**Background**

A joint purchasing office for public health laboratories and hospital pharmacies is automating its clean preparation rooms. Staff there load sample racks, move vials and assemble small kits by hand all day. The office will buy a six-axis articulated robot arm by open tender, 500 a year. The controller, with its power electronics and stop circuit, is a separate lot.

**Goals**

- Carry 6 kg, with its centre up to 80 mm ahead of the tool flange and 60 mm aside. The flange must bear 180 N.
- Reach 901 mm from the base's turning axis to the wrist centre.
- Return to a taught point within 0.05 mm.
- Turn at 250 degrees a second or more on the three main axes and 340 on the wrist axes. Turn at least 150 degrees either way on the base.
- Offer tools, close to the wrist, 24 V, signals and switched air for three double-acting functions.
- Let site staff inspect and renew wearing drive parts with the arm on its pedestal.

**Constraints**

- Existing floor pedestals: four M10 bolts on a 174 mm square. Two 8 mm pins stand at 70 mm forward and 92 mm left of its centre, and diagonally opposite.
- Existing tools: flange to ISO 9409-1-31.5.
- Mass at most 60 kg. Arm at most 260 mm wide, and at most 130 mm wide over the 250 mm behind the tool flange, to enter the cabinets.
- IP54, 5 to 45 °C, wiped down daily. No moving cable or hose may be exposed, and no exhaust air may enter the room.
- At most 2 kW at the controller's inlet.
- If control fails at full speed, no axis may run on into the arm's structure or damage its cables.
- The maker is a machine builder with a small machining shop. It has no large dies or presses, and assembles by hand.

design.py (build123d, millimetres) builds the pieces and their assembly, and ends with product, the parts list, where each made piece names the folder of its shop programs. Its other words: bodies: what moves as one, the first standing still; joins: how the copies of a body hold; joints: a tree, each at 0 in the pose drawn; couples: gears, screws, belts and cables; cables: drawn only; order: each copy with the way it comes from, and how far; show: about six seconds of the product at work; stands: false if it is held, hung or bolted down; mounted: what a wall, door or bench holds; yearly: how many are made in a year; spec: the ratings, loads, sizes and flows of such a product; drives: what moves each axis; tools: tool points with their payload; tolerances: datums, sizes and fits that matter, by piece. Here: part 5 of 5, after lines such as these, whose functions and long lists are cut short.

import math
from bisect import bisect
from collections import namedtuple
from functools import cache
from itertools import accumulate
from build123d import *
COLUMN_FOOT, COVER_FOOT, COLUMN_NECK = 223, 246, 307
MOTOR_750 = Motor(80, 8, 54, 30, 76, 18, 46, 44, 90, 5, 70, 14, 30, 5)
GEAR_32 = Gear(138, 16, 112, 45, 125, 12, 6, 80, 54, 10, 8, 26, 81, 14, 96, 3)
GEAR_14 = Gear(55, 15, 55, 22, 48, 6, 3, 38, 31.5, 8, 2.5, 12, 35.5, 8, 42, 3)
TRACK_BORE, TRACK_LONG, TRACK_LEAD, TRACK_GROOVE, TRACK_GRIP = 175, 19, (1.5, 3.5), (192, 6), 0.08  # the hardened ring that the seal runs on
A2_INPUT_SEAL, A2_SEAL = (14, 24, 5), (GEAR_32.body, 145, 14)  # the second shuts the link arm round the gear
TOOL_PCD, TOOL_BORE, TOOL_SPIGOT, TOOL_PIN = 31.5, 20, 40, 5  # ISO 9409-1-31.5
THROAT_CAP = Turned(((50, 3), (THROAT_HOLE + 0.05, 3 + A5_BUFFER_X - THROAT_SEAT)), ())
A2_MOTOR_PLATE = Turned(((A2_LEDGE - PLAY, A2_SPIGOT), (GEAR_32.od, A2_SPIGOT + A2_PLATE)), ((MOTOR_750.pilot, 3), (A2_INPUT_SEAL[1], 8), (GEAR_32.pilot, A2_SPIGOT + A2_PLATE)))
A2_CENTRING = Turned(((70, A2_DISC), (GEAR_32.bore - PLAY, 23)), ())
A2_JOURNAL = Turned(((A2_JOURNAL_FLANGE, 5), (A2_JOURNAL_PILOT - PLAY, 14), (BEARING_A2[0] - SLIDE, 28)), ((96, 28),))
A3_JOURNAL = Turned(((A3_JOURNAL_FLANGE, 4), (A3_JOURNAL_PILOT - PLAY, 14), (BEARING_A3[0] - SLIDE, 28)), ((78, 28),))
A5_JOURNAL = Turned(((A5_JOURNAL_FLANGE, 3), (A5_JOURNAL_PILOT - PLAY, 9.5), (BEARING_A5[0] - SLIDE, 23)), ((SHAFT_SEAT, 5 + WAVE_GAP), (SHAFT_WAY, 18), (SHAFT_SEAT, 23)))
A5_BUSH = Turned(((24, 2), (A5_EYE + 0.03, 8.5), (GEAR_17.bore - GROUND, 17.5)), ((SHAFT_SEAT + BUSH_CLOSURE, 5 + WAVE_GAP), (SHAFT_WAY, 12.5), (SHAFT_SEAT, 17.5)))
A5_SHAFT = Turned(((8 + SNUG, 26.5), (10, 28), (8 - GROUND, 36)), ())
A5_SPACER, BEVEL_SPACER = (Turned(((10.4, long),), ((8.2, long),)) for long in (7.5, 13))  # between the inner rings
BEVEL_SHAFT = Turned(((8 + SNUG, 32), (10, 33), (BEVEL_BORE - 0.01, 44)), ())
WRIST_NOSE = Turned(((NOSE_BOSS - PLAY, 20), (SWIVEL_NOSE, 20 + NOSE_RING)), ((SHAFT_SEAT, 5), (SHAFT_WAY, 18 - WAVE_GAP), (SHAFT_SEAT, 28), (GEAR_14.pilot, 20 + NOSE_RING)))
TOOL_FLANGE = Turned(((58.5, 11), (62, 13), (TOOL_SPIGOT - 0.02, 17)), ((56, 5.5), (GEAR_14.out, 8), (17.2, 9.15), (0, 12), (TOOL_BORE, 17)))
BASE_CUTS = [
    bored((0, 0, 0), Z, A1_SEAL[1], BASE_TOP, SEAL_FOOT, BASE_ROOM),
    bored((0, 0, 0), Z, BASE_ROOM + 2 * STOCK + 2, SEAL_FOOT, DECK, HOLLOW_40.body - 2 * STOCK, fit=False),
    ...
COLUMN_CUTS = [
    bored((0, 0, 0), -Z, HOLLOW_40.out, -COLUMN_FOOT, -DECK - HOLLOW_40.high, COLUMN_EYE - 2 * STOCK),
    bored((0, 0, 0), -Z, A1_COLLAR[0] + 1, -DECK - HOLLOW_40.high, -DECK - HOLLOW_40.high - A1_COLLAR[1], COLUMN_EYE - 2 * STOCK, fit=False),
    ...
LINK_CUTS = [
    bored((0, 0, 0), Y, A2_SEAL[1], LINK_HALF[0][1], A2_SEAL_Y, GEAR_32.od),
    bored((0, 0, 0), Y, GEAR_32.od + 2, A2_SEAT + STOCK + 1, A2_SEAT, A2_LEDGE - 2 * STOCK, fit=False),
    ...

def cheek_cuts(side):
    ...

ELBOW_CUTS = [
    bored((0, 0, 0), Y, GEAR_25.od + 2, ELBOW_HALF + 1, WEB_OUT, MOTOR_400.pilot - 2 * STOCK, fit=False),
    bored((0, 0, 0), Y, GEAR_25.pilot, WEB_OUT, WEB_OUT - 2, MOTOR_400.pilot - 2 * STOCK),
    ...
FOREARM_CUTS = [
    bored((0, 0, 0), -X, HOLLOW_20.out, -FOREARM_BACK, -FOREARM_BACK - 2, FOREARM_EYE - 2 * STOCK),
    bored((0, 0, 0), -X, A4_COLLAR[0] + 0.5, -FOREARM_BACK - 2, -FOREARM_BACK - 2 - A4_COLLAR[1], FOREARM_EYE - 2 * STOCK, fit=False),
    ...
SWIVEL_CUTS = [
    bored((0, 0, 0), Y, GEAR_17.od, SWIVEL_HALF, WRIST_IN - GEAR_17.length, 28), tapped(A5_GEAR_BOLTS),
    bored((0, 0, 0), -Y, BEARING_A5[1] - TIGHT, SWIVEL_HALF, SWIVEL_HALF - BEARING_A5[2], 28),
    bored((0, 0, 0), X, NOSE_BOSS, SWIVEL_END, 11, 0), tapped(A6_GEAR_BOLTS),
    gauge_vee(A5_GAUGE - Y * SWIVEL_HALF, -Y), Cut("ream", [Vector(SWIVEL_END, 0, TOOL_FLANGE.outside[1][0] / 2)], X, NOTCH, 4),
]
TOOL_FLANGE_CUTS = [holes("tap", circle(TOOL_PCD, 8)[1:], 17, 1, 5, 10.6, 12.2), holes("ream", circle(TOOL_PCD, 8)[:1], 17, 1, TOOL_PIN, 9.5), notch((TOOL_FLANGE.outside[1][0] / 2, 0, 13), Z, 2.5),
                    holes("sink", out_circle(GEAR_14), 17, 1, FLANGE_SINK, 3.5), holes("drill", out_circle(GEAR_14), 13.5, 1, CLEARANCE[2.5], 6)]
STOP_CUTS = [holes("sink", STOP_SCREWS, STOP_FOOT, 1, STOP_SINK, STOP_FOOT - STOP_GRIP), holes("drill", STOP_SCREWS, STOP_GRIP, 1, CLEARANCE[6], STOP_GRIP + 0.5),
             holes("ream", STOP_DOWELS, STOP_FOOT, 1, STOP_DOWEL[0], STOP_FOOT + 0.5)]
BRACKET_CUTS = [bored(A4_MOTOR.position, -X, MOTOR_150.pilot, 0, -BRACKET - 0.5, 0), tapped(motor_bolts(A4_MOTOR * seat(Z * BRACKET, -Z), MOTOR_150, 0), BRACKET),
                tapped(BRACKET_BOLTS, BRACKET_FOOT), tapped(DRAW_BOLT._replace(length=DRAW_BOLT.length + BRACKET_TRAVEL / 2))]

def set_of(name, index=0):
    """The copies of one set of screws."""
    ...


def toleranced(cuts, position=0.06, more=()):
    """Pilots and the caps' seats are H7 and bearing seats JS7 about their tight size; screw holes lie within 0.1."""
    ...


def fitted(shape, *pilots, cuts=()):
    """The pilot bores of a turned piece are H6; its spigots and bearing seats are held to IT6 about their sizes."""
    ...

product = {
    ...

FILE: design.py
    "tolerances": {
        "Base": toleranced(BASE_CUTS), "Column": toleranced(COLUMN_CUTS, more=[{"at": [0, (TRACK_BORE + TRACK_GRIP) / 2, COLUMN_FOOT + 3], "size": "js7"}]),
        "Link arm": toleranced(LINK_CUTS), "Drive cheek": toleranced(cheek_cuts(1)), "Cable cheek": toleranced(cheek_cuts(-1)),
        "Elbow housing": toleranced(ELBOW_CUTS, 0.04), "Forearm": toleranced(FOREARM_CUTS), "Swivel housing": toleranced(SWIVEL_CUTS, 0.03),
        "A2 motor plate": fitted(A2_MOTOR_PLATE, MOTOR_750.pilot, A2_INPUT_SEAL[1], GEAR_32.pilot), "A2 centring disc": fitted(A2_CENTRING), "A2 journal": fitted(A2_JOURNAL), "A3 journal": fitted(A3_JOURNAL), "A5 journal": fitted(A5_JOURNAL),
        "A5 centring bush": fitted(A5_BUSH), "A5 input shaft": fitted(A5_SHAFT), "Bevel shaft": fitted(BEVEL_SHAFT), "Wrist nose": fitted(WRIST_NOSE, GEAR_14.pilot),
        "Tool flange": fitted(TOOL_FLANGE, GEAR_14.out, TOOL_BORE, cuts=TOOL_FLANGE_CUTS), "A4 motor bracket": toleranced(BRACKET_CUTS),
        "A5 spacer": fitted(A5_SPACER), "Bevel spacer": fitted(BEVEL_SPACER), "Throat cap": fitted(THROAT_CAP), "A1 stop": toleranced(STOP_CUTS),
        "together": [["Base", "A1 stop"]],  # a reamer is run through the dowel holes of both before the gear goes in
    },
    "spec": {"grams": 52000, "ip": 54, "celsius": [5, 45], "watts": 2000,  # watts: at the controller's inlet
             "mates": [["Tool flange-1", "PCD 31.5"]], "loads": [{"on": "Tool flange-1", "newtons": 180}]},  # the payload at 3 g
    "stands": False,
    "mounted": ["Base-1", *set_of("Foot bolt")],
}
